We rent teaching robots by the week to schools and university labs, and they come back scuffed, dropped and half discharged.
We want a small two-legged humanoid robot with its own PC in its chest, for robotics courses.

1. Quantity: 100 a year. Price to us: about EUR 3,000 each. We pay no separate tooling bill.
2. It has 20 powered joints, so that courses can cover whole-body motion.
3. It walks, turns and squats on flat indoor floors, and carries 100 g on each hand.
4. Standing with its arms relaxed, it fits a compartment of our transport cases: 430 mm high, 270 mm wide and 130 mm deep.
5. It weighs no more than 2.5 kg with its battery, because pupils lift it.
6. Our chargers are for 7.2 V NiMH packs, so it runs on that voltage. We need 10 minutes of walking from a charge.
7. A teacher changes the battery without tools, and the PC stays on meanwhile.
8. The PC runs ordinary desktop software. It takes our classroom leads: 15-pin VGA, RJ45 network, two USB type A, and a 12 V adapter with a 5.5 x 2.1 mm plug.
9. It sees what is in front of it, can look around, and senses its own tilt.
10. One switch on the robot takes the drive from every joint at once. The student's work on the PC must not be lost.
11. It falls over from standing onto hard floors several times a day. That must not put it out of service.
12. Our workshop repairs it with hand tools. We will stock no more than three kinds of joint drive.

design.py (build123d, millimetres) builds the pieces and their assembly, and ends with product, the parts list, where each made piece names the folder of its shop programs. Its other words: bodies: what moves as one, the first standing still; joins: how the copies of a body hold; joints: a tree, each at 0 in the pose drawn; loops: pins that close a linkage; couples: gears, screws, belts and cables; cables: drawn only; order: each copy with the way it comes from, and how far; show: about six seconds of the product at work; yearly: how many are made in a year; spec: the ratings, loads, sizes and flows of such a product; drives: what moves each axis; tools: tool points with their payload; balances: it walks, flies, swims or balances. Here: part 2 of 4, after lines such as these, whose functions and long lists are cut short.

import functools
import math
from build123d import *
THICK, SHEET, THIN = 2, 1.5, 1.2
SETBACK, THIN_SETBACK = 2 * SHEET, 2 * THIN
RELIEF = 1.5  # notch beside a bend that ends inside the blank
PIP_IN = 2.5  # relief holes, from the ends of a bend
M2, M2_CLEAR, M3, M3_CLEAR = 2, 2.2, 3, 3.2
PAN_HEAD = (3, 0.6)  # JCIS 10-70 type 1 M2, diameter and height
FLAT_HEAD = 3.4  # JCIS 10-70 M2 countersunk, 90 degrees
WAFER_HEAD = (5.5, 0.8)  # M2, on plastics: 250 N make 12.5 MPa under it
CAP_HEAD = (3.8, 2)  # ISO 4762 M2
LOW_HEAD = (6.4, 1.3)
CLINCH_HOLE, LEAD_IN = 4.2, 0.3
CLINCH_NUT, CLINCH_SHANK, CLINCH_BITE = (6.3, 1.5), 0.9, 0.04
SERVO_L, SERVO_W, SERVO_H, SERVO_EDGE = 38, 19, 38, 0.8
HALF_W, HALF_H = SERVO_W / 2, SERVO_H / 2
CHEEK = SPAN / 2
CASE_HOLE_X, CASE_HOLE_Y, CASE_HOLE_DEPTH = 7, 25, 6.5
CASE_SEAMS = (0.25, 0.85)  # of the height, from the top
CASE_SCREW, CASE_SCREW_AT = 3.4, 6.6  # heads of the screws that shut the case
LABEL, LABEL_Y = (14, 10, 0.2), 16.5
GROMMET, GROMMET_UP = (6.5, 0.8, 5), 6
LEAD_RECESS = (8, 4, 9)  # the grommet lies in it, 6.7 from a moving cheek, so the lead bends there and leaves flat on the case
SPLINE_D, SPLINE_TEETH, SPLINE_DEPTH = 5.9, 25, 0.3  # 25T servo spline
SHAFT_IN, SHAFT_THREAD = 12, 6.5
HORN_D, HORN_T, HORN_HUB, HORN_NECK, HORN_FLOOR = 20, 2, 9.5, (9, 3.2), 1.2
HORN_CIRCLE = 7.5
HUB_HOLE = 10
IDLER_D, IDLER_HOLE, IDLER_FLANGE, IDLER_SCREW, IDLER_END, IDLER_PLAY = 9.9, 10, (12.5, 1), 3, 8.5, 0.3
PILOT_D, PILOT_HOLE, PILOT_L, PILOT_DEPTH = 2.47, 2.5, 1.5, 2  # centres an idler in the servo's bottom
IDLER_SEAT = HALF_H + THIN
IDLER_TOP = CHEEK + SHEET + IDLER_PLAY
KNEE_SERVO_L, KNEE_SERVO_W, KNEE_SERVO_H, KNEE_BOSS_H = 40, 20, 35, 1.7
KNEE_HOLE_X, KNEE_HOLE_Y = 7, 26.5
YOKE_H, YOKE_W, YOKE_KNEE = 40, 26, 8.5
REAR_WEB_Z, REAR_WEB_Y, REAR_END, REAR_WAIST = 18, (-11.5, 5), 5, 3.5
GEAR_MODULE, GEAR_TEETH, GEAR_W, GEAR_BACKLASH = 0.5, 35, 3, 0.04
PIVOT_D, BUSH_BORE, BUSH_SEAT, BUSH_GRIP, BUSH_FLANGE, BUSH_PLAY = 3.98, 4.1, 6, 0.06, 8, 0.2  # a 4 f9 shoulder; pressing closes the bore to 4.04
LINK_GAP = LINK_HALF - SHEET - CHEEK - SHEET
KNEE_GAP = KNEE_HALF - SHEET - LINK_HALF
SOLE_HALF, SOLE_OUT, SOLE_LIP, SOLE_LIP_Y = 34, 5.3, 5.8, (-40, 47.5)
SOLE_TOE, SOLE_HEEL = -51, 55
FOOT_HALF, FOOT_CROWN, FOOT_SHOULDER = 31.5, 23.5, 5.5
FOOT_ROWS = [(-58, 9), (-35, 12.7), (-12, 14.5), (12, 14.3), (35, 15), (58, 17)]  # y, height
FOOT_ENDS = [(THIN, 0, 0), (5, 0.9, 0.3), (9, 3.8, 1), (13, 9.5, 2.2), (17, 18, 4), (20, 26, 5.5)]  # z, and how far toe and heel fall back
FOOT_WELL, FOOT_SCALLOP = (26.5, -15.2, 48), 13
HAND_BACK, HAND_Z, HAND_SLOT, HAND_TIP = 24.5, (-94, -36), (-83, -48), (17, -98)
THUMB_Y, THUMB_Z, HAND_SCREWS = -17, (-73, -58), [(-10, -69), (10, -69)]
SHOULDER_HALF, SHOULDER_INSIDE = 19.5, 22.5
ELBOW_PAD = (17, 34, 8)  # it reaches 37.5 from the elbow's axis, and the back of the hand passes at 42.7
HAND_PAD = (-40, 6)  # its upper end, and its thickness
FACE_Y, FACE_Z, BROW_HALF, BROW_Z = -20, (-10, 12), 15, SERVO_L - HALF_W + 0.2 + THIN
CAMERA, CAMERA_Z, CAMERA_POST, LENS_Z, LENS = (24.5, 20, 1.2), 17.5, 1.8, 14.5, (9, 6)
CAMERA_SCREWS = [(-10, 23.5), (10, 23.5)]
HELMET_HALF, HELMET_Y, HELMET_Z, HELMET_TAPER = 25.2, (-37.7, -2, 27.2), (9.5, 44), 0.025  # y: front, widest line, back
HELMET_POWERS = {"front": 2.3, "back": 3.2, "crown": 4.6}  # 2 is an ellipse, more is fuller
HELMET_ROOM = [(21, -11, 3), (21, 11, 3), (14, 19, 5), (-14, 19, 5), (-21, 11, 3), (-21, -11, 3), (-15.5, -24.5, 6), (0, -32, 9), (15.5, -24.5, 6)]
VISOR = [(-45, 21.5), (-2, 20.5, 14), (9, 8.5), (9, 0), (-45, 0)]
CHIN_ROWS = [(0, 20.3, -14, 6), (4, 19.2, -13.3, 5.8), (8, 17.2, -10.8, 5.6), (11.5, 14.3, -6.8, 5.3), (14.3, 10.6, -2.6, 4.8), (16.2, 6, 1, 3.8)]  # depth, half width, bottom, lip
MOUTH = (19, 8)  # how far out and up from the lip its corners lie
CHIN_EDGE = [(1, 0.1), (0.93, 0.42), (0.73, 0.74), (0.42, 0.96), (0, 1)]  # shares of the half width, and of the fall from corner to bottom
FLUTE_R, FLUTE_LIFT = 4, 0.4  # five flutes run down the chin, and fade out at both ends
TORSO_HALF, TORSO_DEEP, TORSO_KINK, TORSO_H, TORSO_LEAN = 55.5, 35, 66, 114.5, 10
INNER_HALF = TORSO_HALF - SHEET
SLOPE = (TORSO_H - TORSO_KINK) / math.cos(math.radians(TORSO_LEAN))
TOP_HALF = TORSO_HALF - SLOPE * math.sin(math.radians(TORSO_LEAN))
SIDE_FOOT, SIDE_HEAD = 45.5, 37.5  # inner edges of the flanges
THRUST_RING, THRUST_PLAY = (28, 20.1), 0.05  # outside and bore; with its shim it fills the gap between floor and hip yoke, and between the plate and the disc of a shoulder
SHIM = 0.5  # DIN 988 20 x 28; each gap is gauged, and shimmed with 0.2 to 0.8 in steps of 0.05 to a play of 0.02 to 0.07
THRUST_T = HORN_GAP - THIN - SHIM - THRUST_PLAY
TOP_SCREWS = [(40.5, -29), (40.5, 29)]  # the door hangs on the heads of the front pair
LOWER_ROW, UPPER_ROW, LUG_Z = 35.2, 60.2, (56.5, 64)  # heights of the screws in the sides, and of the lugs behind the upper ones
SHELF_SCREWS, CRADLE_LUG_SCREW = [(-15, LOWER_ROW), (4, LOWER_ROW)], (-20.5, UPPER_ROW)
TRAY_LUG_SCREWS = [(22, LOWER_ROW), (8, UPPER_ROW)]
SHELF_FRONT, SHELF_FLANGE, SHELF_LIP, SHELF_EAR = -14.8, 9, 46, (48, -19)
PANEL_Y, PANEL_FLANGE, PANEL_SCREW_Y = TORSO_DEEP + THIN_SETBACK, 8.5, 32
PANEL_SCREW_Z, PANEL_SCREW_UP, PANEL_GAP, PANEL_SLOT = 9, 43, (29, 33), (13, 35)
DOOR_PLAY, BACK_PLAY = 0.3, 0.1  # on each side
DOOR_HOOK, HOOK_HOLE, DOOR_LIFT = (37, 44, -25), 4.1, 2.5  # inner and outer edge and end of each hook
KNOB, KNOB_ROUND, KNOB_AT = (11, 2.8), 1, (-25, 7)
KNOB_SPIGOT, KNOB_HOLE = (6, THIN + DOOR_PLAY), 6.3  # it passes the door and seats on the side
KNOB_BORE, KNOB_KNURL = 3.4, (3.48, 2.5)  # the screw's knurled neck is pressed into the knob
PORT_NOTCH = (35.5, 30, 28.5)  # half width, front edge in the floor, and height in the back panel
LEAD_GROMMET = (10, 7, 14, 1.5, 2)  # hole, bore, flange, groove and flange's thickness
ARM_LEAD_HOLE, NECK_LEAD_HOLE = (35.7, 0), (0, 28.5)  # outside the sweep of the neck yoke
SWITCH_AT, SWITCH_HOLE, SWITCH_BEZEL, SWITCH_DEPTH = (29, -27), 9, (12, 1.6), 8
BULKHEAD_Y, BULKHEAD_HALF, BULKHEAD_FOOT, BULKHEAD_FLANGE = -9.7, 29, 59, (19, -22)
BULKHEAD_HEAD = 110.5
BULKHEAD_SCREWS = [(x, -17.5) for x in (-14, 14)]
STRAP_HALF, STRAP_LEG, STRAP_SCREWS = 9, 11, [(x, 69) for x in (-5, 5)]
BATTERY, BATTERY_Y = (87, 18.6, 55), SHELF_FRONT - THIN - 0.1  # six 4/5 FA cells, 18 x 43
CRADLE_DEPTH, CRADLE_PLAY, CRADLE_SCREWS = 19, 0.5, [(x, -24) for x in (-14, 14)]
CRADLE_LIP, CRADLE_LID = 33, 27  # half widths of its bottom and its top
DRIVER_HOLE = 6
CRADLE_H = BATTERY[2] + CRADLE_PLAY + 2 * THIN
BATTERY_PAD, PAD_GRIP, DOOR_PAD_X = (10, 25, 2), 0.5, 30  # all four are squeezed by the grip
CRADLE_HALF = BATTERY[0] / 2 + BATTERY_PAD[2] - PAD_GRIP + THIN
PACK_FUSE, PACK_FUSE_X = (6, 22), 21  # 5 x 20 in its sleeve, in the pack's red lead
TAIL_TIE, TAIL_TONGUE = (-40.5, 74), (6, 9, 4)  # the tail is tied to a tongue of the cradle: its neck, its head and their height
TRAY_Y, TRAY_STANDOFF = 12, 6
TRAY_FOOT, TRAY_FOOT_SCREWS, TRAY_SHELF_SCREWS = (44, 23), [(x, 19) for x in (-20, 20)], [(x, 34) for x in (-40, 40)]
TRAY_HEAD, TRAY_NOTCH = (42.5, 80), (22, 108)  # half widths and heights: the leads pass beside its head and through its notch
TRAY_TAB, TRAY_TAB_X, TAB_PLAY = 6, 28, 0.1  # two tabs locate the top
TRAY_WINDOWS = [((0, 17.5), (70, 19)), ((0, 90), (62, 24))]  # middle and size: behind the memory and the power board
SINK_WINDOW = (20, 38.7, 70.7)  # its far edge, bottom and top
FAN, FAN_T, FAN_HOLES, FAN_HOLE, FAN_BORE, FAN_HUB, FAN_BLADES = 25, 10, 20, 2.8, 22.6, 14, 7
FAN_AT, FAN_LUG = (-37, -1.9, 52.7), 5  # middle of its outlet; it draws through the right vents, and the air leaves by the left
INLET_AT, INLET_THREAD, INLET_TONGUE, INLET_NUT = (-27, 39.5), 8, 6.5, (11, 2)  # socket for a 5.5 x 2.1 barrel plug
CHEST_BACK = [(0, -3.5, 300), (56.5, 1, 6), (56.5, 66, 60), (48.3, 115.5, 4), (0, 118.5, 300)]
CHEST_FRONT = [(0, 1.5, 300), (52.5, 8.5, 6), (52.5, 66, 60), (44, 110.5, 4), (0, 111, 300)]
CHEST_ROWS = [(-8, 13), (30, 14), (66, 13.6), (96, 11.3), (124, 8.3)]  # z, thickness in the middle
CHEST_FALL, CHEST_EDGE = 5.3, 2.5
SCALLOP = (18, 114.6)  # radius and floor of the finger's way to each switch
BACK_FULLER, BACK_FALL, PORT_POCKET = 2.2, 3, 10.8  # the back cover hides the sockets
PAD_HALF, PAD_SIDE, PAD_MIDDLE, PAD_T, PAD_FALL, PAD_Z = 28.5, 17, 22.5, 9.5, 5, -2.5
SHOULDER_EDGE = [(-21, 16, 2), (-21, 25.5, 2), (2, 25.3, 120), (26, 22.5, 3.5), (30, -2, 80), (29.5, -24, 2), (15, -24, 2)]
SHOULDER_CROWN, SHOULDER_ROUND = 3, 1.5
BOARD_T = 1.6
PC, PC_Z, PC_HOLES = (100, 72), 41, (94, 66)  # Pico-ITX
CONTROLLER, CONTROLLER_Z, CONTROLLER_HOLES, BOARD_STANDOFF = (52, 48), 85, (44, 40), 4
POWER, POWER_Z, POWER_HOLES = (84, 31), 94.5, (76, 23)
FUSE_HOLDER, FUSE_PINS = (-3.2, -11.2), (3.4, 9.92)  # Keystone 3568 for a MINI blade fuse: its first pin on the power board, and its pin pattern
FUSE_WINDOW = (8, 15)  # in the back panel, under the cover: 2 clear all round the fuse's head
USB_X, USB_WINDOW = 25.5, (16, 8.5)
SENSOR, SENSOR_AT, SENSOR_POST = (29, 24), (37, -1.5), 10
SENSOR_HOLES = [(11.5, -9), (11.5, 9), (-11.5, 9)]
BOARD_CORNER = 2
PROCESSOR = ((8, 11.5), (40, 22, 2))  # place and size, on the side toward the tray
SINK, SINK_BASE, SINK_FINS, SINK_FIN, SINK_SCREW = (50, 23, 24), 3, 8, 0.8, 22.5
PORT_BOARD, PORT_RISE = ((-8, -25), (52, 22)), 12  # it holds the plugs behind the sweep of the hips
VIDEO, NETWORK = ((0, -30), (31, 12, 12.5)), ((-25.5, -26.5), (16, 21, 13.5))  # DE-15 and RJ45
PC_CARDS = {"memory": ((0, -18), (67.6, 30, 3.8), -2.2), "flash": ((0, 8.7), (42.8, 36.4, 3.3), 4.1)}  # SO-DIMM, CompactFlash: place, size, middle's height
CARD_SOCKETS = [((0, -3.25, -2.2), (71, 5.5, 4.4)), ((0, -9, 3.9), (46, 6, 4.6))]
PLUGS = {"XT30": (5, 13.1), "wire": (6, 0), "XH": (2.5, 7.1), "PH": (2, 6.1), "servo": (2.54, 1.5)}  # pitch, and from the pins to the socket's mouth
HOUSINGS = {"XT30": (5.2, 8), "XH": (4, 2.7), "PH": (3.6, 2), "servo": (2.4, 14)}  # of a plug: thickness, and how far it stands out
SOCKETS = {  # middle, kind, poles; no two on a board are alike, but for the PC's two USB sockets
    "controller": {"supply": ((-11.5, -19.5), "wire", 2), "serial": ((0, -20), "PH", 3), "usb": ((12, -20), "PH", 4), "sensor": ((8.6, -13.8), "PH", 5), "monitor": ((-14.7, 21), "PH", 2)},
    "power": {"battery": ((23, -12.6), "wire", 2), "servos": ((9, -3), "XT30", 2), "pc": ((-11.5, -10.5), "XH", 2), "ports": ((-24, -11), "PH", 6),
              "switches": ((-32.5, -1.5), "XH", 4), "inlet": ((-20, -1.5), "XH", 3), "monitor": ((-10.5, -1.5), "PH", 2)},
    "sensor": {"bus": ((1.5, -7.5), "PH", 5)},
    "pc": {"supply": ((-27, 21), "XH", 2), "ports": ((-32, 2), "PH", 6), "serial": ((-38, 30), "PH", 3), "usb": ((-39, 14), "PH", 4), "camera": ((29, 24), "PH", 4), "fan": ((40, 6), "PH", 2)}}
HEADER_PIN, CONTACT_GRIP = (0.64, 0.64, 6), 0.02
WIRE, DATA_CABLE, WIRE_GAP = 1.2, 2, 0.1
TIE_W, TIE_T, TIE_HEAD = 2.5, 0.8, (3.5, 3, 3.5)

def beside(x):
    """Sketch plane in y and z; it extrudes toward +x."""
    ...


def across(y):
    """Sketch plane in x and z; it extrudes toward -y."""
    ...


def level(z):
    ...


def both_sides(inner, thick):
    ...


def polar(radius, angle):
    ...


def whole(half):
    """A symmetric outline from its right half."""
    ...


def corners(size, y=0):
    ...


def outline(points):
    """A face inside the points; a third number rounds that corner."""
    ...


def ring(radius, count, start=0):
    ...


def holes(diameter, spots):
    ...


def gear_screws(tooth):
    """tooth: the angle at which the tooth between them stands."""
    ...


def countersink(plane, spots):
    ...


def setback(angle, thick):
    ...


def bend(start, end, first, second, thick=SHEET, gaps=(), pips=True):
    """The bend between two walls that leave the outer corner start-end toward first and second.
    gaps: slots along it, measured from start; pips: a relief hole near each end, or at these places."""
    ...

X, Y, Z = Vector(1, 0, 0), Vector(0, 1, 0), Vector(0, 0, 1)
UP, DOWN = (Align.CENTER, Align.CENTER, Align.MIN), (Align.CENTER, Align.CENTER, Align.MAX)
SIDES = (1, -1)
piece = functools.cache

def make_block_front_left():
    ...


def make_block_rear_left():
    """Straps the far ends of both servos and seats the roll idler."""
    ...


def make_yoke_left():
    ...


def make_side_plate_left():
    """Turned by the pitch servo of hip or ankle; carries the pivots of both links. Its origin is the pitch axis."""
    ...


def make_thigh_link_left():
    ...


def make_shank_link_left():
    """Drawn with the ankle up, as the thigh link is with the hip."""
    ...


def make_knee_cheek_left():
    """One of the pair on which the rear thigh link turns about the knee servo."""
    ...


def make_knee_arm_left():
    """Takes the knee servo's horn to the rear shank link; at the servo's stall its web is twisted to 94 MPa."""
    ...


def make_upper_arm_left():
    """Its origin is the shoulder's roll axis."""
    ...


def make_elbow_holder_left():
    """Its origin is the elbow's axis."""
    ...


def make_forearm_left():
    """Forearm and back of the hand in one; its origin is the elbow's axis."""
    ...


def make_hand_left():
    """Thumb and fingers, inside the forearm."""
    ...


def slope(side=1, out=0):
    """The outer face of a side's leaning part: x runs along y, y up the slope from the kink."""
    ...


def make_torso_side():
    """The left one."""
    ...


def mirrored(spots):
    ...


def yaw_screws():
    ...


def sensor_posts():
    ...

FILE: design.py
@piece
def make_shelf():
    """A channel over both yaw servos, whose front flange squares them up."""
    top, (ear_x, ear_y) = SERVO_H + THIN, SHELF_EAR
    end, front, back = INNER_HALF - THIN_SETBACK, SHELF_FRONT + THIN_SETBACK, TRAY_Y - THIN_SETBACK
    low, high = top - SHELF_FLANGE, top - THIN_SETBACK
    with BuildPart() as shelf:
        with BuildSketch(level(SERVO_H)):
            add(outline(whole([(ear_x, front), (ear_x, ear_y, 1), (end, ear_y), (end, back)])))
            holes(M2_CLEAR, mirrored(yaw_screws()))
            holes(M2, sensor_posts())
        extrude(amount=THIN)
        with BuildSketch(*both_sides(INNER_HALF - THIN, THIN)):
            add(outline([(ear_y, high), (ear_y, low, 2), (back - RELIEF, low, 2), (back - RELIEF, high)]))
            holes(M2, SHELF_SCREWS)
        extrude(amount=THIN)
        for y, screws in ((SHELF_FRONT + THIN, []), (TRAY_Y, TRAY_SHELF_SCREWS)):
            with BuildSketch(across(y)):
                add(outline(whole([(SHELF_LIP, low, 2), (SHELF_LIP, high)])))
                if screws:
                    holes(M2, screws)
            extrude(amount=THIN)
        for s, y in zip(SIDES, (TRAY_Y, SHELF_FRONT)):
            bend((-SHELF_LIP, y, top), (SHELF_LIP, y, top), -s * Y, -Z, THIN, pips=False)
            bend((s * INNER_HALF, ear_y, top), (s * INNER_HALF, back - RELIEF, top), -s * X, -Z, THIN, pips=False)
    return shelf.part


def tray_seats():
    return corners(PC_HOLES, PC_Z) + corners(POWER_HOLES, POWER_Z)


def fan_screws():
    return [(FAN_AT[1] + s * FAN_HOLES / 2, FAN_AT[2] - s * FAN_HOLES / 2) for s in SIDES]


@piece
def make_board_tray():
    """Stands behind the shelf with the PC and the power board on its back, and the fan and the supply's inlet on its lugs."""
    rear, end, (foot_half, foot_end), (head_half, head_z) = TRAY_Y + THIN, INNER_HALF - THIN_SETBACK, TRAY_FOOT, TRAY_HEAD
    (notch_half, notch_z), (window_x, window_low, window_high) = TRAY_NOTCH, SINK_WINDOW
    (lower_y, lower_z), (upper_y, _) = TRAY_LUG_SCREWS
    lower_lug, fan_x, tongue = (lower_z - 6, lower_z + 6), FAN_AT[0] + THIN, INLET_TONGUE
    (near_y, near_z), (far_y, far_z), boss = *fan_screws(), FAN_LUG / 2
    fan_lugs = [(near_z - boss, near_z + boss), (window_high - RELIEF - FAN_LUG, window_high - RELIEF)]
    tab = [(TRAY_TAB_X + TRAY_TAB / 2, TORSO_H), (TRAY_TAB_X + TRAY_TAB / 2, TORSO_H + THIN, 0.8), (TRAY_TAB_X - TRAY_TAB / 2, TORSO_H + THIN, 0.8), (TRAY_TAB_X - TRAY_TAB / 2, TORSO_H)]
    with BuildPart() as tray:
        with BuildSketch(across(rear)):
            add(outline(whole([(end, THIN_SETBACK, 1), (end, head_z - 1.5, 2), (head_half, head_z, 2), (head_half, TORSO_H - 3, 2), (SIDE_HEAD - 1, TORSO_H - 3, 1), (SIDE_HEAD - 3, TORSO_H, 1),
                               *tab, (notch_half, TORSO_H, 1), (notch_half, notch_z, 2)])))
            edge = fan_x - THIN_SETBACK
            add(outline([(edge, window_low), (window_x, window_low, 2), (window_x, window_high, 2), (edge, window_high)]), mode=Mode.SUBTRACT)
            for middle, size in TRAY_WINDOWS:
                with Locations(middle):
                    RectangleRounded(*size, 3, mode=Mode.SUBTRACT)
            holes(CLINCH_HOLE, tray_seats())
            holes(M2_CLEAR, TRAY_SHELF_SCREWS)
        extrude(amount=THIN)
        with BuildSketch():
            x, y = INLET_AT
            add(outline([(-foot_half, rear + THIN), (foot_half, rear + THIN), (foot_half, foot_end, 2), (x + tongue, foot_end, 3), (x + tongue, y + tongue, tongue - 0.5),
                         (x - tongue, y + tongue, tongue - 0.5), (x - tongue, foot_end, 3), (-foot_half, foot_end, 2)]))
            holes(M2_CLEAR, TRAY_FOOT_SCREWS)
            holes(INLET_THREAD + 0.2, [INLET_AT])
        extrude(amount=THIN)
        with BuildSketch(*both_sides(INNER_HALF - THIN, THIN)):
            for root, tip, (low, high) in ((rear + THIN, lower_y + 4, lower_lug), (TRAY_Y - THIN, upper_y - 3.5, LUG_Z)):
                add(outline([(root, low), (tip, low, 2), (tip, high, 2), (root, high)]))
            holes(M2, TRAY_LUG_SCREWS)
        extrude(amount=THIN)
        with BuildSketch(beside(FAN_AT[0])):  # the upper lug reaches over the fan, so that a driver passes the side's lug
            root, (low, high) = TRAY_Y - THIN, fan_lugs[1]
            add(outline([(root, near_z - boss), (near_y - 3, near_z - boss, 2), (near_y - 3, near_z + boss, 2), (root, near_z + boss)]))
            add(outline([(root, low), (far_y + boss, low, 1), (far_y + boss, far_z - boss, 2), (far_y - boss, far_z - boss, 2), (far_y - boss, high, 2), (root, high)]))
            holes(M2, fan_screws())
        extrude(amount=THIN)
        bend((-foot_half, TRAY_Y, 0), (foot_half, TRAY_Y, 0), Z, Y, THIN, pips=False)
        for s, fan_lug in zip(SIDES, fan_lugs):
            bend(*[(s * INNER_HALF, TRAY_Y, v) for v in lower_lug], -s * X, Y, THIN, pips=False)
            bend(*[(s * INNER_HALF, rear, v) for v in LUG_Z], -s * X, -Y, THIN, pips=False)
            bend(*[(fan_x, rear, v) for v in fan_lug], -X, -Y, THIN, pips=False)
    return tray.part


USB_Y = TRAY_Y + TRAY_STANDOFF + BOARD_T + 3.7  # middle of the sockets' mouths
PAN_SCREWS = [(CASE_HOLE_Y, s * CASE_HOLE_X) for s in SIDES]


@piece
def make_top():
    with BuildPart() as top:
        with BuildSketch(level(TORSO_H)):
            RectangleRounded(2 * TOP_HALF - 3, 2 * TORSO_DEEP, 2)
            holes(HUB_HOLE + 1, [(0, 0)])
            holes(M2_CLEAR, mirrored(TOP_SCREWS) + BULKHEAD_SCREWS + PAN_SCREWS)
            holes(SWITCH_HOLE, mirrored([SWITCH_AT]))
            holes(LEAD_GROMMET[0], mirrored([ARM_LEAD_HOLE]) + [NECK_LEAD_HOLE])
            with Locations(*mirrored([(TRAY_TAB_X, TRAY_Y + THIN / 2)])):
                Rectangle(TRAY_TAB + 2 * TAB_PLAY, THIN + 2 * TAB_PLAY, mode=Mode.SUBTRACT)
            with Locations(*mirrored([(USB_X, USB_Y)])):
                RectangleRounded(*USB_WINDOW, 1, mode=Mode.SUBTRACT)
        extrude(amount=THIN)
    return top.part


@piece
def make_bulkhead():
    """Hangs from the top and carries the controller."""
    half, reach = BULKHEAD_FLANGE
    with BuildPart() as bulkhead:
        with BuildSketch(across(BULKHEAD_Y)):
            add(outline(whole([(BULKHEAD_HALF, BULKHEAD_FOOT, 3), (BULKHEAD_HALF, BULKHEAD_HEAD, 3), (half, BULKHEAD_HEAD, 1), (half, TORSO_H - THIN_SETBACK)])))
            holes(CLINCH_HOLE, corners(CONTROLLER_HOLES, CONTROLLER_Z))
            holes(M2, STRAP_SCREWS)
        extrude(amount=THIN)
        with BuildSketch(level(TORSO_H - THIN)):
            add(outline(whole([(half, reach, 2), (half, BULKHEAD_Y - THIN_SETBACK)])))
            holes(M2, BULKHEAD_SCREWS)
        extrude(amount=THIN)
        bend((-half, BULKHEAD_Y, TORSO_H), (half, BULKHEAD_Y, TORSO_H), -Z, -Y, THIN, pips=False)
    return bulkhead.part


@piece
def make_neck_strap():
    """Ties the bottom of the pan servo to the bulkhead."""
    top = TORSO_H - SERVO_H
    with BuildPart() as strap:
        with BuildSketch(level(top - THIN)):
            add(outline(whole([(STRAP_HALF, BULKHEAD_Y + THIN_SETBACK), (STRAP_HALF, 7, 3)])))
            holes(M2_CLEAR, ring(IDLER_SCREW, 2, 90))
        extrude(amount=THIN)
        with BuildSketch(across(BULKHEAD_Y + THIN)):
            add(outline(whole([(STRAP_HALF, top - STRAP_LEG, 2), (STRAP_HALF, top - THIN_SETBACK)])))
            holes(M2_CLEAR, STRAP_SCREWS)
        extrude(amount=THIN)
        bend((-STRAP_HALF, BULKHEAD_Y, top), (STRAP_HALF, BULKHEAD_Y, top), Y, -Z, THIN, pips=False)
    return strap.part


@piece
def make_battery_cradle():
    """An open box that the chest door shuts; its two ears reach the torso's sides."""
    half, back, ear = CRADLE_HALF, BATTERY_Y + THIN, INNER_HALF - THIN_SETBACK
    low, high, flat, front = 8, CRADLE_H - 16, back - THIN_SETBACK, back - CRADLE_DEPTH
    (ear_low, ear_high), lip, (neck, head, tall) = LUG_Z, CRADLE_H - THIN_SETBACK, TAIL_TONGUE
    with BuildPart() as cradle:
        with BuildSketch(across(back)):
            add(outline(whole([(CRADLE_LIP, THIN_SETBACK), (half - THIN_SETBACK, low), (half - THIN_SETBACK, ear_low - 7, 3), (ear, ear_low), (ear, ear_high),
                               (CRADLE_LIP + 2, ear_high, 1), (CRADLE_LIP + 2, lip)])))
            with Locations(TAIL_TIE):
                add(outline(whole([(head / 2, ear_high - TAIL_TIE[1]), (head / 2, -tall / 2, 0.5), (neck / 2, -tall / 2, 0.5), (neck / 2, tall / 2, 0.5), (head / 2, tall / 2, 0.5), (head / 2, tall, 1)])))
        extrude(amount=THIN)
        for z, wide, hole in ((0, CRADLE_LIP, M2_CLEAR), (CRADLE_H - THIN, CRADLE_LID, DRIVER_HOLE)):
            with BuildSketch(level(z)):
                add(outline(whole([(wide, front, 2), (wide, flat)])))
                holes(hole, CRADLE_SCREWS)
            extrude(amount=THIN)
        with BuildSketch(*both_sides(half - THIN, THIN)):
            add(outline([(flat, low), (flat, high), (front + 2, high, 2), (front + 2, low, 2)]))
        extrude(amount=THIN)
        with BuildSketch(*both_sides(INNER_HALF - THIN, THIN)):
            tip = CRADLE_LUG_SCREW[0] - 3.5
            add(outline([(flat, ear_low), (flat, ear_high), (tip, ear_high, 2), (tip, ear_low, 2)]))
            holes(M2, [CRADLE_LUG_SCREW])
        extrude(amount=THIN)
        for s, z, wide in zip(SIDES, (0, CRADLE_H), (CRADLE_LIP, CRADLE_LID)):
            bend((s * half, back, low), (s * half, back, high), -s * X, -Y, THIN, pips=False)
            bend((s * INNER_HALF, back, ear_low), (s * INNER_HALF, back, ear_high), -s * X, -Y, THIN, pips=False)
            bend((-wide, back, z), (wide, back, z), s * Z, -Y, THIN, pips=False)
        countersink(level(THIN), CRADLE_SCREWS)
    return cradle.part


def panel(play, lobe, lower_hole, lower_at, top=(), bottom=()):
    """A panel in front of the torso, with flanges that lap its sides; top and bottom: the right halves of those edges."""
    outer, flat, edge = TORSO_HALF + play + THIN, THIN_SETBACK - PANEL_Y, PANEL_FLANGE - PANEL_Y
    low, high, start, end = 1, TORSO_KINK - 2, 2.5, SLOPE - 1.5
    inner = slope(1, play + THIN).offset(-THIN_SETBACK)
    leaning = [(p.X, p.Z) for p in (inner.from_local_coords((0, s)) for s in (start, end))]
    with BuildPart() as sheet:
        with BuildSketch(across(THIN - PANEL_Y)):
            add(outline(whole([*bottom, (outer - THIN_SETBACK, low), (outer - THIN_SETBACK, high), *leaning, *(top or [(leaning[1][0] - 2, TORSO_H)])])))
        extrude(amount=THIN)
        with BuildSketch(*both_sides(outer - THIN, THIN)):
            add(outline([(flat, high), (flat, low), *lobe, (edge, high, 2)]))
            holes(lower_hole, [lower_at])
        extrude(amount=THIN)
        for s in SIDES:
            upper = slope(s, play + THIN)
            with BuildSketch(upper):
                add(outline([(s * flat, start), (s * edge, start, 2), (s * edge, end, 2), (s * flat, end)]))
                holes(M2_CLEAR, [(-s * PANEL_SCREW_Y, PANEL_SCREW_UP + setback(TORSO_LEAN, play + THIN) / 2)])
            extrude(amount=-THIN)
            bend((s * outer, -PANEL_Y, low), (s * outer, -PANEL_Y, high), -s * X, Y, THIN, [PANEL_GAP], (PIP_IN, PANEL_GAP[0] - PIP_IN, high - low - PIP_IN))
            bend(*[upper.from_local_coords((-s * PANEL_Y, v)) for v in (start, end)], -upper.z_dir, Y, THIN, [(PANEL_SLOT[0] - start, PANEL_SLOT[1] - start)])
    return sheet.part


@piece
def make_chest_door():
    """Hangs by two hooks on the torso's top, and two thumb screws hold it down: it comes off for the battery without a tool."""
    (y, z), (inner, outer, end), top = KNOB_AT, DOOR_HOOK, TORSO_H + 2 * THIN
    lobe = [(y + 5.5, 1, 5), (y + 5.5, z + 5.5, 5), (PANEL_FLANGE - PANEL_Y, z + 7, 2)]
    with BuildPart() as door:
        add(panel(DOOR_PLAY, lobe, KNOB_HOLE, KNOB_AT, top=[(outer, top - THIN_SETBACK)]))
        with BuildSketch(level(top - THIN)):
            for s in SIDES:
                add(outline([(s * inner, THIN_SETBACK - PANEL_Y), (s * outer, THIN_SETBACK - PANEL_Y), (s * outer, end, 3), (s * inner, end, 3)]))
            holes(HOOK_HOLE, mirrored(TOP_SCREWS[:1]))
        extrude(amount=THIN)
        for s in SIDES:
            bend((s * inner, -PANEL_Y, top), (s * outer, -PANEL_Y, top), -Z, Y, THIN, pips=False)
    return door.part


@piece
def make_back_panel():
    """Drawn in front, like the door. No lead goes to it; the sockets stand out through its notch."""
    half, _, height = PORT_NOTCH
    with BuildPart() as back:
        add(panel(BACK_PLAY, [(PANEL_FLANGE - PANEL_Y, 1, 2)], M2_CLEAR, (-PANEL_SCREW_Y, PANEL_SCREW_Z), bottom=[(half, height, 3), (half, 1, 1)]))
        with BuildSketch(across(THIN - PANEL_Y)):
            with Locations(Vector(0, POWER_Z) + Vector(FUSE_HOLDER) + Vector(FUSE_PINS) / 2):
                RectangleRounded(*FUSE_WINDOW, 2)
        extrude(amount=THIN, mode=Mode.SUBTRACT)
    return back.part


# The other hand
@piece
def make_torso_side_right():
    return mirror(make_torso_side(), Plane.YZ)


@piece
def make_block_front_right():
    return mirror(make_block_front_left(), Plane.YZ)


@piece
def make_block_rear_right():
    return mirror(make_block_rear_left(), Plane.YZ)


@piece
def make_yoke_right():
    return mirror(make_yoke_left(), Plane.YZ)


@piece
def make_side_plate_right():
    return mirror(make_side_plate_left(), Plane.YZ)


@piece
def make_thigh_link_right():
    return mirror(make_thigh_link_left(), Plane.YZ)


@piece
def make_shank_link_right():
    return mirror(make_shank_link_left(), Plane.YZ)


@piece
def make_knee_cheek_right():
    return mirror(make_knee_cheek_left(), Plane.YZ)


@piece
def make_knee_arm_right():
    return mirror(make_knee_arm_left(), Plane.YZ)


@piece
def make_upper_arm_right():
    return mirror(make_upper_arm_left(), Plane.YZ)


@piece
def make_elbow_holder_right():
    return mirror(make_elbow_holder_left(), Plane.YZ)


@piece
def make_forearm_right():
    return mirror(make_forearm_left(), Plane.YZ)


@piece
def make_hand_right():
    return mirror(make_hand_left(), Plane.YZ)


# Foam covers
def bulge(rows, half, fall):
    """All that lies behind a front which stands thickness before y = 0 in the middle, and fall less at half the width; rows: (z, thickness)."""
    reach = half + 8
    drop = fall * (reach / half) ** 2
    sections = []
    for z, thick in rows:
        left, right = Vector(-reach, drop - thick, z), Vector(reach, drop - thick, z)
        back = [right, Vector(reach, 9, z), Vector(-reach, 9, z), left]
        sections.append(Wire([Edge.make_three_point_arc(left, (0, -thick, z), right), *Wire.make_polygon(back, close=False).edges()]))
    return Solid.make_loft(sections)


def body_foam(fuller=0, fall=CHEST_FALL):
    """Its flat face lies on y = 0."""
    rows = [(z, thick + fuller) for z, thick in CHEST_ROWS]
    with BuildPart() as foam:
        for y, rim in ((0, CHEST_BACK), (-max(t for _, t in rows) - 0.5, CHEST_FRONT)):
            with BuildSketch(across(y)):
                add(outline(whole(rim)))
        loft(ruled=True)
        add(bulge(rows, CHEST_FRONT[1][0], fall), mode=Mode.INTERSECT)
        fillet(foam.faces().sort_by(Axis.Y)[0].edges(), CHEST_EDGE)
    return foam.part


@piece
def make_body_cover():
    """The chest, scalloped in front of the switches."""
    radius, floor = SCALLOP
    with BuildPart() as cover:
        add(body_foam())
        with Locations(across(1)), Locations(*mirrored([(SWITCH_AT[0], floor + radius)])):
            Cone(radius, radius + 0.5, 16, align=UP, mode=Mode.SUBTRACT)
    return cover.part


@piece
def back_form():
    return body_foam(BACK_FULLER, BACK_FALL)


@piece
def port_pocket():
    """Open downward, for the plugs of monitor, network and supply."""
    half, _, height = PORT_NOTCH
    with BuildPart() as pocket:
        for y, draft in ((0, 0), (-PORT_POCKET, 0.4)):
            with BuildSketch(across(y)):
                add(outline(whole([(half - draft, -10), (half - draft, height - draft, 3)])))
        loft(ruled=True)
    return pocket.part


@piece
def make_back_cover():
    with BuildPart() as cover:
        add(back_form())
        add(port_pocket(), mode=Mode.SUBTRACT)
    return cover.part


@piece
def make_knee_pad():
    with BuildPart() as pad:
        for y, less in ((0, 0), (-PAD_T - 0.5, 1)):
            half, side, middle = PAD_HALF - 2 * less, PAD_SIDE - less, PAD_MIDDLE - 4.5 * less
            with BuildSketch(across(y)) as rim:
                with BuildLine():
                    for s in SIDES:
                        ThreePointArc((s * half, s * side), (0, s * middle), (-s * half, s * side))
                        Line((s * half, -side), (s * half, side))
                make_face()
                fillet(rim.vertices(), 2.5)
        loft(ruled=True)
        add(bulge([(-24, PAD_T - 2.5), (0, PAD_T), (24, PAD_T - 2.5)], PAD_HALF, PAD_FALL), mode=Mode.INTERSECT)
        fillet(pad.faces().sort_by(Axis.Y)[0].edges(), 1.5)
    return pad.part


def foam_pad(wide, long, low, high):
    """A block of foam with draft, rounded on top."""
    with BuildPart() as pad:
        for z, less in ((low, 0), (high, 0.4)):
            with BuildSketch(level(z)):
                RectangleRounded(wide - 2 * less, long - 2 * less, 3 - less)
        loft(ruled=True)
        fillet(pad.faces().sort_by(Axis.Z)[-1].edges(), 1.5)
    return pad.part


@piece
def make_elbow_pad():
    """Its flat back lies on z = 0, on the end of the elbow's servo."""
    wide, long, thick = ELBOW_PAD
    return foam_pad(wide, long, 0, thick)


@piece
def make_hand_pad():
    """Lies on the back of the hand, at z = 0, and laps its tip; y runs up the forearm, from the elbow's axis. A driver passes its holes."""
    (half, tip), (top, thick) = HAND_TIP, HAND_PAD
    low = tip - thick
    with BuildPart() as pad:
        add(Pos(0, (top + low) / 2, 0) * foam_pad(2 * half, top - low, -SHEET, thick))
        with Locations((0, tip, 0)):
            Box(2 * half + 2, top - tip + 2, SHEET + 1, align=(Align.CENTER, Align.MIN, Align.MAX), mode=Mode.SUBTRACT)
        with Locations(*HAND_SCREWS):
            Cylinder(DRIVER_HOLE / 2, thick + 1, align=UP, mode=Mode.SUBTRACT)
    return pad.part


@piece
def make_shoulder_cover():
    """An angle over the top and the outside of the block, crowned from front to back; its origin is the block's centre."""
    top = HALF_H + THIN
    with BuildPart() as cover:
        for y, crown in whole([(SHOULDER_HALF, 0), (SHOULDER_HALF - 4, 0.65), (0, 1)]):
            rise = SHOULDER_CROWN * crown
            with BuildSketch(across(y)):
                add(outline([(p[0] + rise * (p[0] > 20), p[1] + rise * 0.7 * (p[1] > 20) - rise * 0.5 * (p[1] < -20), *p[2:]) for p in SHOULDER_EDGE]))
        loft()
        fillet(cover.faces().filter_by(Axis.Y).edges(), SHOULDER_ROUND)
        with BuildSketch(across(0)):
            add(outline([(-24, 28), (-12, top), (SHOULDER_INSIDE, top, 1), (SHOULDER_INSIDE, -14.5, 2), (34, -26.5), (34, -35), (-24, -35)]))
        extrude(amount=SHOULDER_HALF + 1, both=True, mode=Mode.SUBTRACT)
    return cover.part


def superellipse(angle, power):
    c, s = polar(1, angle)
    return polar((abs(c) ** power + abs(s) ** power) ** (-1 / power), angle)

def oval(size, height):
    """A section of the helmet, by its share of the skirt's size and of the whole height."""
    (front, middle, back), (skirt, crown), points = HELMET_Y, HELMET_Z, []
    size *= 1 - HELMET_TAPER * height
    for angle in range(0, 360, 10):
        half, reach = ("back", back - middle) if angle < 180 else ("front", middle - front)
        x, y = superellipse(angle, HELMET_POWERS[half])
        points.append(Vector(HELMET_HALF * size * x, middle + reach * size * y, skirt + (crown - skirt) * height))
    return Face(Wire([Edge.make_spline(points, periodic=True, parameters=list(range(37)))]))


@piece
def helmet_form():
    with BuildPart() as form:
        loft([oval(*superellipse(angle, HELMET_POWERS["crown"])) for angle in range(0, 76, 5)])
    return form.part


@piece
def helmet_hollow():
    """The room for the head, and the opening of the face."""
    with BuildPart() as hollow:
        for z, size in ((0, 1.03), (BROW_Z, 1)):  # draft
            with BuildSketch(level(z)):
                add(outline([(x * size, y * size, r) for x, y, r in HELMET_ROOM]))
        loft(ruled=True)
        with BuildSketch(beside(0)):
            add(outline(VISOR))
        extrude(amount=30, both=True)
    return hollow.part


@piece
def make_helmet():
    with BuildPart() as helmet:
        add(helmet_form())
        add(helmet_hollow(), mode=Mode.SUBTRACT)
    return helmet.part


def shield(depth, half, bottom, lip):
    """Points round a section of the chin: the camera looks over its lip."""
    mouth = [(share * half, lip + MOUTH[1] * (share * half / MOUTH[0]) ** 4) for share in (0, 0.35, 0.62, 0.8, 0.92)]
    corner = mouth[-1][1]
    return [Vector(x, -depth, z) for x, z in whole(mouth + [(share * half, corner - fall * (corner - bottom)) for share, fall in CHIN_EDGE])]


@piece
def make_chin():
    """Its flat back lies on y = 0."""
    rows = [shield(*row) for row in CHIN_ROWS]
    with BuildPart() as chin:
        loft([Face(Wire([Edge.make_spline(row, periodic=True, parameters=list(range(len(row) + 1)))])) for row in rows])
        for start, belly, end in zip(*[rows[k][7:12] for k in (1, 2, 4)]):
            along = (end - start).normalized()
            outward = (belly - start - along * (belly - start).dot(along)).normalized()
            with Locations(Plane(start + outward * (FLUTE_R + FLUTE_LIFT), outward, along)):
                Cylinder(FLUTE_R, (end - start).length, align=UP, mode=Mode.SUBTRACT)
    return chin.part


@piece
def make_foot_cover():
    well, well_front, well_back = FOOT_WELL
    with BuildPart() as cover:
        for y, height in FOOT_ROWS:
            with BuildSketch(across(y)):
                add(outline(whole([(FOOT_HALF + 0.1, 0), (FOOT_HALF - 0.3, height - FOOT_SHOULDER, 3), (FOOT_CROWN, height, 5)])))
        loft()
        for z, toe, heel in FOOT_ENDS:
            with BuildSketch(level(z)):
                add(outline(whole([(0, SOLE_TOE - 3.5 + toe, 110), (FOOT_HALF + 1, SOLE_TOE + 3 + toe, 7), (FOOT_HALF + 1, SOLE_LIP_Y[1] - heel, 8), (FOOT_HALF - 7, SOLE_HEEL + 1 - heel, 7)])))
        loft(mode=Mode.INTERSECT)
        for z, draft in ((0, 0), (20, 0.7)):
            with BuildSketch(level(z)):
                add(outline(whole([(well - 0.4 + draft, well_front - draft, 2), (well - 0.4 + draft, well_back - 6 + draft, 5), (well - 7, well_back + draft, 5)])))
        loft(ruled=True, mode=Mode.SUBTRACT)
        with BuildSketch(beside(0)):  # room for the pitch horn
            with Locations((0, THIN + YOKE_H - SERVO_W)):
                Circle(FOOT_SCALLOP)
        extrude(amount=SOLE_HALF, both=True, mode=Mode.SUBTRACT)
    return cover.part


@piece
def make_battery_pad():
    """Two on the door press the battery home, and two in the cradle keep it there while the door is off."""
    with BuildPart() as pad:
        with BuildSketch():
            RectangleRounded(*BATTERY_PAD[:2], 2)
        extrude(amount=BATTERY_PAD[2])
    return pad.part


# Turned pieces
def bush(gap):
    """Its flange fills the gap between two links and lies on z = 0; the sleeve is pressed into the outer one."""
    flange, sleeve = gap - BUSH_PLAY, (BUSH_SEAT + BUSH_GRIP) / 2
    with BuildPart() as part:
        with BuildSketch(Plane.XZ):
            add(outline([(BUSH_BORE / 2, -flange), (BUSH_FLANGE / 2, -flange), (BUSH_FLANGE / 2, 0), (sleeve, 0), (sleeve, SHEET - LEAD_IN), (sleeve - LEAD_IN, SHEET), (BUSH_BORE / 2, SHEET)]))
        revolve(axis=Axis.Z)
    return part.part


@piece
def make_link_bush():
    return bush(LINK_GAP)


@piece
def make_knee_bush():
    return bush(KNEE_GAP)


def idler(seat, height):
    """The pin opposite a horn; its flange lies on z = 0, and its pilot goes into the servo."""
    length, flange, tip = IDLER_TOP - seat, IDLER_FLANGE[0] / 2, IDLER_TOP - height / 2 + PILOT_L
    pilot = [(0, -tip), (PILOT_D / 2 - LEAD_IN, -tip), (PILOT_D / 2, LEAD_IN - tip), (PILOT_D / 2, -length)]
    with BuildPart() as part:
        with BuildSketch(Plane.XZ):
            add(outline([*pilot, (IDLER_D / 2 - LEAD_IN, -length), (IDLER_D / 2, LEAD_IN - length), (IDLER_D / 2, 0), (flange, 0), (flange, IDLER_FLANGE[1]), (0, IDLER_FLANGE[1])]))
        revolve(axis=Axis.Z)
        with Locations(*ring(IDLER_SCREW, 2)):
            Hole(M2_CLEAR / 2)
    return part.part


@piece
def make_idler():
    return idler(IDLER_SEAT, SERVO_H)


@piece
def make_knee_idler():
    return idler(KNEE_SERVO_H / 2, KNEE_SERVO_H)


@piece
def make_thrust_ring():
    """Round the hip's yaw horn: the floor bears on the yoke through it, so the leg's tilt doesn't load the spline. Round the shoulder's pitch horn it does the same for the arm."""
    with BuildPart() as thrust:
        with BuildSketch():
            Circle(THRUST_RING[0] / 2)
            holes(THRUST_RING[1], [(0, 0)])
        extrude(amount=THRUST_T)
        chamfer(thrust.edges().filter_by(GeomType.CIRCLE).sort_by(SortBy.RADIUS)[-2:].sort_by(Axis.Z)[-1], LEAD_IN)
    return thrust.part


@piece
def make_door_knob():
    spigot, length = KNOB_SPIGOT
    with BuildPart() as knob:
        Cylinder(KNOB[0] / 2, KNOB[1], align=UP)
        fillet(knob.edges().sort_by(Axis.Z)[-1], KNOB_ROUND)
        Cylinder(spigot / 2, length, align=DOWN)
        chamfer(knob.edges().sort_by(Axis.Z)[0], LEAD_IN)
        Hole(KNOB_BORE / 2)
    return knob.part


@piece
def make_knee_gear():
    """Has a tooth on +y and a gap on -y, and the pivot's seat on z = 0; it is hardened and tempered, and runs in grease."""
    pitch, pressure = GEAR_MODULE * GEAR_TEETH / 2, math.radians(20)
    base, root, tip = pitch * math.cos(pressure), pitch - 1.25 * GEAR_MODULE, pitch + GEAR_MODULE

    def flank(radius, tooth, side):
        angle = math.acos(min(base / radius, 1))
        half = (math.pi * GEAR_MODULE / 2 - GEAR_BACKLASH) / (2 * pitch) + math.tan(pressure) - pressure - math.tan(angle) + angle
        return polar(radius, 90 + 360 * tooth / GEAR_TEETH + side * math.degrees(half))

    with BuildPart() as gear:
        with BuildSketch():
            with BuildLine():
                for k in range(GEAR_TEETH):
                    for side in SIDES:
                        ThreePointArc(*[flank(r, k, side) for r in (root, pitch, tip)])
                    Line(flank(tip, k, -1), flank(tip, k, 1))
                    Line(flank(root, k, 1), flank(root, k + 1, -1))
            make_face()
            holes(M3, [(0, 0)])
            holes(M2, gear_screws(90))
        extrude(amount=GEAR_W)
    return gear.part


# Circuit boards
def board(size, hole, spots):
    with BuildPart() as part:
        with BuildSketch():
            RectangleRounded(*size, BOARD_CORNER)
            holes(hole, spots)
        extrude(amount=BOARD_T)
    return part.part


def wired_board(size, pattern, wires):
    """A board with two heavy wires soldered in."""
    with BuildPart() as part:
        add(board(size, M3_CLEAR, corners(pattern)))
        with Locations(wires[0]), GridLocations(PLUGS["wire"][0], 0, 2, 1):
            Hole(1)
    return part.part


@piece
def make_controller():
    return wired_board(CONTROLLER, CONTROLLER_HOLES, SOCKETS["controller"]["supply"])


@piece
def make_power_board():
    return wired_board(POWER, POWER_HOLES, SOCKETS["power"]["battery"])


@piece
def make_inertial_board():
    return board(SENSOR, M2_CLEAR, SENSOR_HOLES)


# Bought units
def case_holes(hole_x, hole_y, gap, height):
    """Each tapped hole of a servo's case, as (mouth, floor)."""
    top = [((s * hole_x, hole_y, -gap), (s * hole_x, hole_y, -gap - CASE_HOLE_DEPTH)) for s in SIDES]
    spots = [(s * hole_x, hole_y) for s in SIDES] + ring(IDLER_SCREW, 2)
    return top + [((*p, -gap - height), (*p, CASE_HOLE_DEPTH - gap - height)) for p in spots]


def servo_case(length, width, height, hole_x, hole_y, boss=0, recess=0):
    gap, middle = CHEEK - height / 2, (0, (length - width) / 2)
    with BuildPart() as case:
        with Locations((*middle, -gap)):
            Box(width, length, height, align=DOWN)
        chamfer(case.edges(), SERVO_EDGE)
        with BuildSketch(*[level(-gap - depth * height) for depth in CASE_SEAMS]):  # between the case's three sections
            with Locations(middle):
                Rectangle(width + 1, length + 1)
                RectangleRounded(width - 0.4, length - 0.4, 2, mode=Mode.SUBTRACT)
        extrude(amount=0.15, both=True, mode=Mode.SUBTRACT)
        if recess:
            with Locations((0, -width / 2, -gap - height)):
                Box(LEAD_RECESS[0], 2 * recess, LEAD_RECESS[2], align=UP, mode=Mode.SUBTRACT)
        with Locations((0, recess - width / 2, GROMMET_UP - gap - height)):
            Box(GROMMET[0], 2 * GROMMET[1], GROMMET[2])
        with Locations((0, LABEL_Y, -gap)):
            Box(*LABEL, align=DOWN, mode=Mode.SUBTRACT)
        with BuildSketch(level(-gap - height)):
            with Locations(*[(s * CASE_SCREW_AT, -CASE_SCREW_AT) for s in SIDES]):
                Circle(CASE_SCREW / 2)
                Circle(CASE_SCREW / 2 - 0.25, mode=Mode.SUBTRACT)
                for angle in (0, 90):
                    Rectangle(1.8, 0.4, rotation=angle)
        extrude(amount=0.5, mode=Mode.SUBTRACT)
        if boss:
            with Locations((0, 0, -gap)):
                Cylinder(IDLER_D / 2, boss, align=UP)
        with Locations((0, 0, -SHAFT_IN - 0.1)):
            Cylinder(SPLINE_D / 2 + 0.03, SHAFT_IN, align=UP, mode=Mode.SUBTRACT)
        with Locations((0, 0, -gap - height)):
            Cylinder(PILOT_HOLE / 2, PILOT_DEPTH, align=UP, mode=Mode.SUBTRACT)
        with Locations(*[(Vector(a) + Vector(b)) / 2 for a, b in case_holes(hole_x, hole_y, gap, height)]):
            Cylinder(M2 / 2, CASE_HOLE_DEPTH, mode=Mode.SUBTRACT)
    return case.part


@piece
def make_servo_case():
    return servo_case(SERVO_L, SERVO_W, SERVO_H, CASE_HOLE_X, CASE_HOLE_Y, recess=LEAD_RECESS[1])


@piece
def make_knee_servo_case():
    return servo_case(KNEE_SERVO_L, KNEE_SERVO_W, KNEE_SERVO_H, KNEE_HOLE_X, KNEE_HOLE_Y, KNEE_BOSS_H)


def spline():
    return outline([polar(SPLINE_D / 2 - SPLINE_DEPTH * (k % 2), 90 + 180 * k / SPLINE_TEETH) for k in range(2 * SPLINE_TEETH)])


@piece
def make_servo_output():
    with BuildPart() as output:
        with BuildSketch():
            add(spline())
        extrude(amount=-HORN_NECK[1])
        with Locations((0, 0, -HORN_NECK[1])):
            Cylinder(SPLINE_D / 2, SHAFT_IN - HORN_NECK[1], align=DOWN)
        Cylinder(M3 / 2, SHAFT_THREAD, align=DOWN, mode=Mode.SUBTRACT)
    return output.part


@piece
def make_horn():
    neck, depth = HORN_NECK
    with BuildPart() as horn:
        with BuildSketch(Plane.XZ):
            add(outline([(M3_CLEAR / 2, -depth), (neck / 2, -depth), (neck / 2, -HORN_T), (HORN_D / 2, -HORN_T), (HORN_D / 2, 0), (HORN_HUB / 2, 0), (HORN_HUB / 2, SHEET - LEAD_IN),
                         (HORN_HUB / 2 - LEAD_IN, SHEET), (LOW_HEAD[0] / 2 + 0.2, SHEET), (LOW_HEAD[0] / 2 + 0.2, HORN_FLOOR), (M3_CLEAR / 2, HORN_FLOOR)]))
        revolve(axis=Axis.Z)
        with BuildSketch():
            add(spline())
            with PolarLocations(HORN_CIRCLE, 8):
                Circle(M2 / 2)
        extrude(amount=-depth, mode=Mode.SUBTRACT)
    return horn.part


def screw(diameter, length, head, shoulder=0, across_shoulder=PIVOT_D):
    """A cross-recessed screw; head: its outline above the bearing face."""
    tip, top = 0.12 * diameter, head[-1][1]
    step = [(diameter / 2, -shoulder), (across_shoulder / 2, -shoulder), (across_shoulder / 2, 0)] if shoulder else [(diameter / 2, head[0][1])]
    with BuildPart() as part:
        with BuildSketch(Plane.XZ):
            add(outline([(0, -length), (diameter / 2 - tip, -length), (diameter / 2, tip - length), *step, *[p for p in head if p != step[-1]], (0, top)]))
        revolve(axis=Axis.Z)
        with BuildSketch(level(top)):
            for angle in (0, 90):
                Rectangle(diameter, diameter / 4.5, rotation=angle)
        extrude(amount=-diameter / 4, mode=Mode.SUBTRACT)
    return part.part


def round_head(diameter, height):
    return [(diameter / 2, 0), (diameter / 2, height, 0.6 * height)]


@piece
def make_pan_screw(length):
    return screw(M2, length, round_head(*PAN_HEAD))


@piece
def make_flat_screw(length):
    return screw(M2, length, [(M2 / 2, (M2 - FLAT_HEAD) / 2), (FLAT_HEAD / 2, 0)])


@piece
def make_low_screw(length):
    return screw(M3, length, round_head(*LOW_HEAD))


@piece
def make_wafer_screw(length):
    return screw(M2, length, round_head(*WAFER_HEAD))


@piece
def make_door_screw():
    return screw(M3, 8, round_head(*LOW_HEAD), *KNOB_KNURL[::-1])


@piece
def make_cap_screw():
    with BuildPart() as part:
        Cylinder(CAP_HEAD[0] / 2, CAP_HEAD[1], align=UP)
        Cylinder(M2 / 2, 3, align=DOWN)
        ends = part.edges().sort_by(Axis.Z)
        chamfer([ends[0], ends[-1]], 0.2)
        with BuildSketch(level(CAP_HEAD[1])):
            RegularPolygon(0.75, 6, major_radius=False)
        extrude(amount=-1, mode=Mode.SUBTRACT)
    return part.part


@piece
def make_board_screw():
    return screw(M3, 5, round_head(5.6, 2.4))


@piece
def make_pivot(shoulder, threaded):
    return screw(M3, shoulder + threaded, round_head(*LOW_HEAD), shoulder)


@piece
def make_clinch_nut():
    with BuildPart() as nut:
        Cylinder(CLINCH_NUT[0] / 2, CLINCH_NUT[1], align=UP)
        Cylinder((CLINCH_HOLE + CLINCH_BITE) / 2, CLINCH_SHANK, align=DOWN)
        Hole(M3 / 2)
    return nut.part


@piece
def make_shim_ring():
    with BuildPart() as shim:
        with BuildSketch():
            Circle(THRUST_RING[0] / 2)
            holes(THRUST_RING[1], [(0, 0)])
        extrude(amount=SHIM)
    return shim.part


@piece
def make_standoff(length):
    with BuildPart() as standoff:
        Cylinder(CLINCH_HOLE / 2, length, align=UP)
        Hole(M3 / 2)
    return standoff.part


@piece
def make_sensor_post():
    with BuildPart() as post:
        with BuildSketch():
            RegularPolygon(2, 6, major_radius=False, rotation=30)
        extrude(amount=SENSOR_POST)
        Cylinder(M2 / 2, 3, align=DOWN)
        with Locations((0, 0, SENSOR_POST)):
            Cylinder(M2 / 2, 4, align=DOWN, mode=Mode.SUBTRACT)
    return post.part


@piece
def make_switch():
    bezel, lip = SWITCH_BEZEL
    body = SWITCH_HOLE / 2 - 0.1
    with BuildPart() as switch:
        with BuildSketch(Plane.XZ):
            add(outline([(0, -SWITCH_DEPTH), (body, -SWITCH_DEPTH), (body, 0), (bezel / 2, 0), (bezel / 2, lip, 0.8), (4.3, lip), (4.3, lip + 0.9, 0.5), (0, lip + 0.9)]))
        revolve(axis=Axis.Z)
        with BuildSketch(Plane.XZ):  # sprung wings
            for s in SIDES:
                add(outline([(s * (body - 1), -THIN), (s * (body + 0.5), -THIN), (s * (body - 0.3), -6), (s * (body - 1), -6)]))
        extrude(amount=1.2, both=True)
        with Locations(*[(s * 2, 0, -SWITCH_DEPTH) for s in SIDES]):
            Box(0.5, 2, 3, align=DOWN)
    return switch.part


@piece
def make_camera():
    """Its two posts stand on z = 0, and the lens looks along +z."""
    face = CAMERA_POST + CAMERA[2]
    with BuildPart() as camera:
        with BuildSketch(level(CAMERA_POST)):
            with Locations((0, CAMERA_Z)):
                RectangleRounded(*CAMERA[:2], 1)
        extrude(amount=CAMERA[2])
        with Locations(*CAMERA_SCREWS):
            Cylinder(2, CAMERA_POST, align=UP)
            Hole(M2_CLEAR / 2)
        with Locations((0, LENS_Z, face)):
            Box(LENS[0] + 1, LENS[0] + 1, 2.5, align=UP)
            Cylinder(LENS[0] / 2 - 0.5, LENS[1], align=UP)
            with Locations((0, 0, LENS[1])):
                Cone(1, 2.5, 1, align=DOWN, mode=Mode.SUBTRACT)
        with Locations(*[(s * 9.5, z, face) for s in SIDES for z in (8.5, 12, 15.5)]):
            Box(3.2, 1.8, 0.9, align=UP)
        with Locations((0, LENS_Z, CAMERA_POST)):  # socket of the USB lead
            Box(7, 3.5, 3.5, align=DOWN)
    return camera.part


@piece
def make_battery():
    """Two rows of three cells in a shrunk sleeve."""
    length, thick, height = BATTERY
    with BuildPart() as battery:
        with BuildSketch(beside(0)):
            RectangleRounded(thick, height, thick / 2 - 1)
        extrude(amount=length / 2, both=True)
        chamfer(battery.faces().filter_by(Axis.X).edges(), 1)
    return battery.part


@piece
def make_pack_fuse():
    """Soldered into the lead, under a shrunk sleeve; the wire passes along z."""
    with BuildPart() as fuse:
        Cylinder(PACK_FUSE[0] / 2, PACK_FUSE[1])
        chamfer(fuse.edges().filter_by(GeomType.CIRCLE), 1)
    return fuse.part


def sink_screws():
    (x, y), _ = PROCESSOR
    return [(x + s * SINK_SCREW, y) for s in SIDES]


@piece
def make_pc_board():
    """Processor and memory lie under it; the card, the sockets and the port board on it."""
    deck, edge = 2 * BOARD_T + PORT_RISE, -PC[1] / 2
    with BuildPart() as pc:
        add(board(PC, M3_CLEAR, corners(PC_HOLES)))
        with Locations(*sink_screws()):
            Hole(M2_CLEAR / 2)
        with Locations(PROCESSOR[0]):
            Box(*PROCESSOR[1], align=DOWN)
        for at, kind, poles in SOCKETS["pc"].values():
            with Locations((*at, BOARD_T)):
                Box((poles + 1) * PLUGS[kind][0], HOUSINGS[kind][0] + 1, PLUGS[kind][1], align=UP)
        for at, size in CARD_SOCKETS:
            with Locations(at):
                Box(*size)
        for at, (width, length, thick), height in PC_CARDS.values():
            with Locations((*at, height)):
                Box(width - CONTACT_GRIP, length, thick - CONTACT_GRIP, mode=Mode.SUBTRACT)
        at, (length, width) = PORT_BOARD
        with Locations((*at, BOARD_T)):  # stacking header and four spacers
            Box(30, 4, PORT_RISE, align=UP)
            with GridLocations(length - 6, width - 6, 2, 2):
                Cylinder(2.2, PORT_RISE, align=UP)
        with Locations((*at, deck)):
            Box(length, width, BOARD_T, align=DOWN)
        for at, size in (VIDEO, NETWORK):
            with Locations((*at, deck)):
                Box(*size, align=UP)
        with BuildSketch(across(edge)):  # DE-15 shell and its two jack posts
            with Locations((VIDEO[0][0], deck + VIDEO[1][2] / 2)):
                add(outline(whole([(7.1, -3.95, 2.5), (8.5, 3.95, 2.5)])))
                with GridLocations(25, 0, 2, 1):
                    Circle(2.4)
                    Circle(1.42, mode=Mode.SUBTRACT)
        extrude(amount=5.8)
        with BuildSketch(across(edge + 13)):  # RJ45 mouth, with the latch's way
            with Locations((NETWORK[0][0], deck + 5.5)):
                add(outline(whole([(5.95, -3.45), (5.95, 3.45), (3.15, 3.45), (3.15, 5), (2.05, 5), (2.05, 6.3)])))
        extrude(amount=15, mode=Mode.SUBTRACT)
    return pc.part


@piece
def make_pc_heat_sink():
    """Its fins lie along the fan's stream: 3 K/W."""
    (at, (_, _, chip)), (length, width, height) = PROCESSOR, SINK
    with BuildPart() as sink:
        with Locations((*at, -chip)):
            Box(length, width, SINK_BASE, align=DOWN)
            with GridLocations(0, (width - SINK_FIN) / (SINK_FINS - 1), 1, SINK_FINS):
                Box(length, SINK_FIN, height, align=DOWN)
        with Locations(*sink_screws()):
            Cylinder(2.2, chip, align=DOWN)
            Cylinder(M2 / 2, chip + SINK_BASE, align=DOWN, mode=Mode.SUBTRACT)
    return sink.part


@piece
def make_pc_card(name):
    at, size, height = PC_CARDS[name]
    with BuildPart() as card:
        with Locations((*at, height)):
            Box(*size)
    return card.part


@piece
def make_fan_frame():
    """It blows toward -z, past the struts."""
    with BuildPart() as frame:
        with BuildSketch():
            RectangleRounded(FAN, FAN, 2)
            holes(FAN_BORE, [(0, 0)])
            holes(FAN_HOLE, corners((FAN_HOLES, FAN_HOLES)))
        extrude(amount=FAN_T)
        with BuildSketch():
            Circle(FAN_HUB / 2)
            with PolarLocations((FAN_HUB + FAN_BORE) / 4, 3, 90):
                Rectangle((FAN_BORE - FAN_HUB) / 2 + 1.2, 2)
        extrude(amount=1.8)
    return frame.part


@piece
def make_fan_rotor():
    low, high = 2.2, FAN_T - 0.5
    with BuildPart() as rotor:
        with Locations((0, 0, (low + high) / 2)):
            with PolarLocations((FAN_HUB + FAN_BORE) / 4 - 1, FAN_BLADES):
                Box((FAN_BORE - FAN_HUB) / 2 + 2, 7.5, 0.6, rotation=(45, 0, 0))
            Cylinder(FAN_BORE / 2 - 0.4, high - low, mode=Mode.INTERSECT)
            Cylinder(FAN_HUB / 2, high - low)
    return rotor.part


@piece
def make_inlet():
    """The panel's outer face lies on z = 0."""
    with BuildPart() as inlet:
        with BuildSketch(Plane.XZ):
            add(outline([(0, -13), (3.25, -13), (3.25, -8), (INLET_THREAD / 2, -8), (INLET_THREAD / 2, 0), (5, 0), (5, 2), (2.85, 2), (2.85, -7.5), (1, -7.5), (1, 0.5), (0, 0.5)]))
        revolve(axis=Axis.Z)
    return inlet.part


@piece
def make_inlet_nut():
    with BuildPart() as nut:
        with BuildSketch():
            RegularPolygon(INLET_NUT[0] / 2, 6, major_radius=False)
            holes(INLET_THREAD, [(0, 0)])
        extrude(amount=INLET_NUT[1])
    return nut.part


@piece
def make_grommet():
    """Its upper flange lies on z = 0."""
    hole, bore, flange, groove, thick = LEAD_GROMMET
    with BuildPart() as grommet:
        with BuildSketch(Plane.XZ):
            add(outline([(bore / 2, thick, 0.4), (flange / 2, thick, 0.8), (flange / 2, 0, 0.8), (hole / 2, 0), (hole / 2, -groove),
                         (flange / 2, -groove, 0.8), (flange / 2, -groove - thick, 0.8), (bore / 2, -groove - thick, 0.4)]))
        revolve(axis=Axis.Z)
    return grommet.part


@piece
def make_cable_tie(leads):
    """Drawn round so many three-wire leads, which lie side by side along y."""
    wide, long = ((WIRE + WIRE_GAP) * count + 0.4 for count in (3, leads))
    with BuildPart() as tie:
        with BuildSketch():
            RectangleRounded(wide + 2 * TIE_T, long + 2 * TIE_T, 0.8 + TIE_T)
            RectangleRounded(wide, long, 0.8, mode=Mode.SUBTRACT)
        extrude(amount=TIE_W / 2, both=True)
        with Locations((0, (long + TIE_T + TIE_HEAD[1]) / 2)):
            Box(*TIE_HEAD)
    return tie.part


@piece
def make_anchor_tie(sheet, wire, count):
    """Drawn round a strip of sheet, whose face lies on x = 0, and so many wires side by side on it."""
    wide, long = sheet + wire + WIRE_GAP, (wire + WIRE_GAP) * count + 0.4
    with BuildPart() as tie:
        with BuildSketch():
            with Locations((wide / 2 - sheet, 0)):
                RectangleRounded(wide + 2 * TIE_T, long + 2 * TIE_T, 0.3 + TIE_T)
                RectangleRounded(wide, long, 0.3, mode=Mode.SUBTRACT)
        extrude(amount=TIE_W / 2, both=True)
        with Locations((TIE_HEAD[0] / 2 + WIRE_GAP, (long + TIE_T + TIE_HEAD[1]) / 2)):
            Box(*TIE_HEAD)
    return tie.part


@piece
def make_link_tie():
    """Drawn round a rear link's cheek, whose face lies on x = 0, and the three leads on its middle."""
    half, bundle = (REAR_WEB_Y[1] - REAR_WEB_Y[0]) / 2, 3 * (WIRE + WIRE_GAP) + WIRE_GAP
    edge, shoulder = Vector(0, half), Vector(bundle, bundle / 2)
    with BuildPart() as tie:
        with BuildSketch():
            held = Polygon((-SHEET, half), (-SHEET, -half), (0, -half), (bundle, -bundle / 2), shoulder, edge, align=None)
            offset(amount=TIE_T)
            add(held, mode=Mode.SUBTRACT)
        extrude(amount=TIE_W / 2, both=True)
        with Locations(Plane((edge + shoulder) / 2, shoulder - edge, Z)):
            Box(*TIE_HEAD, align=(Align.CENTER, Align.MIN, Align.CENTER))
    return tie.part
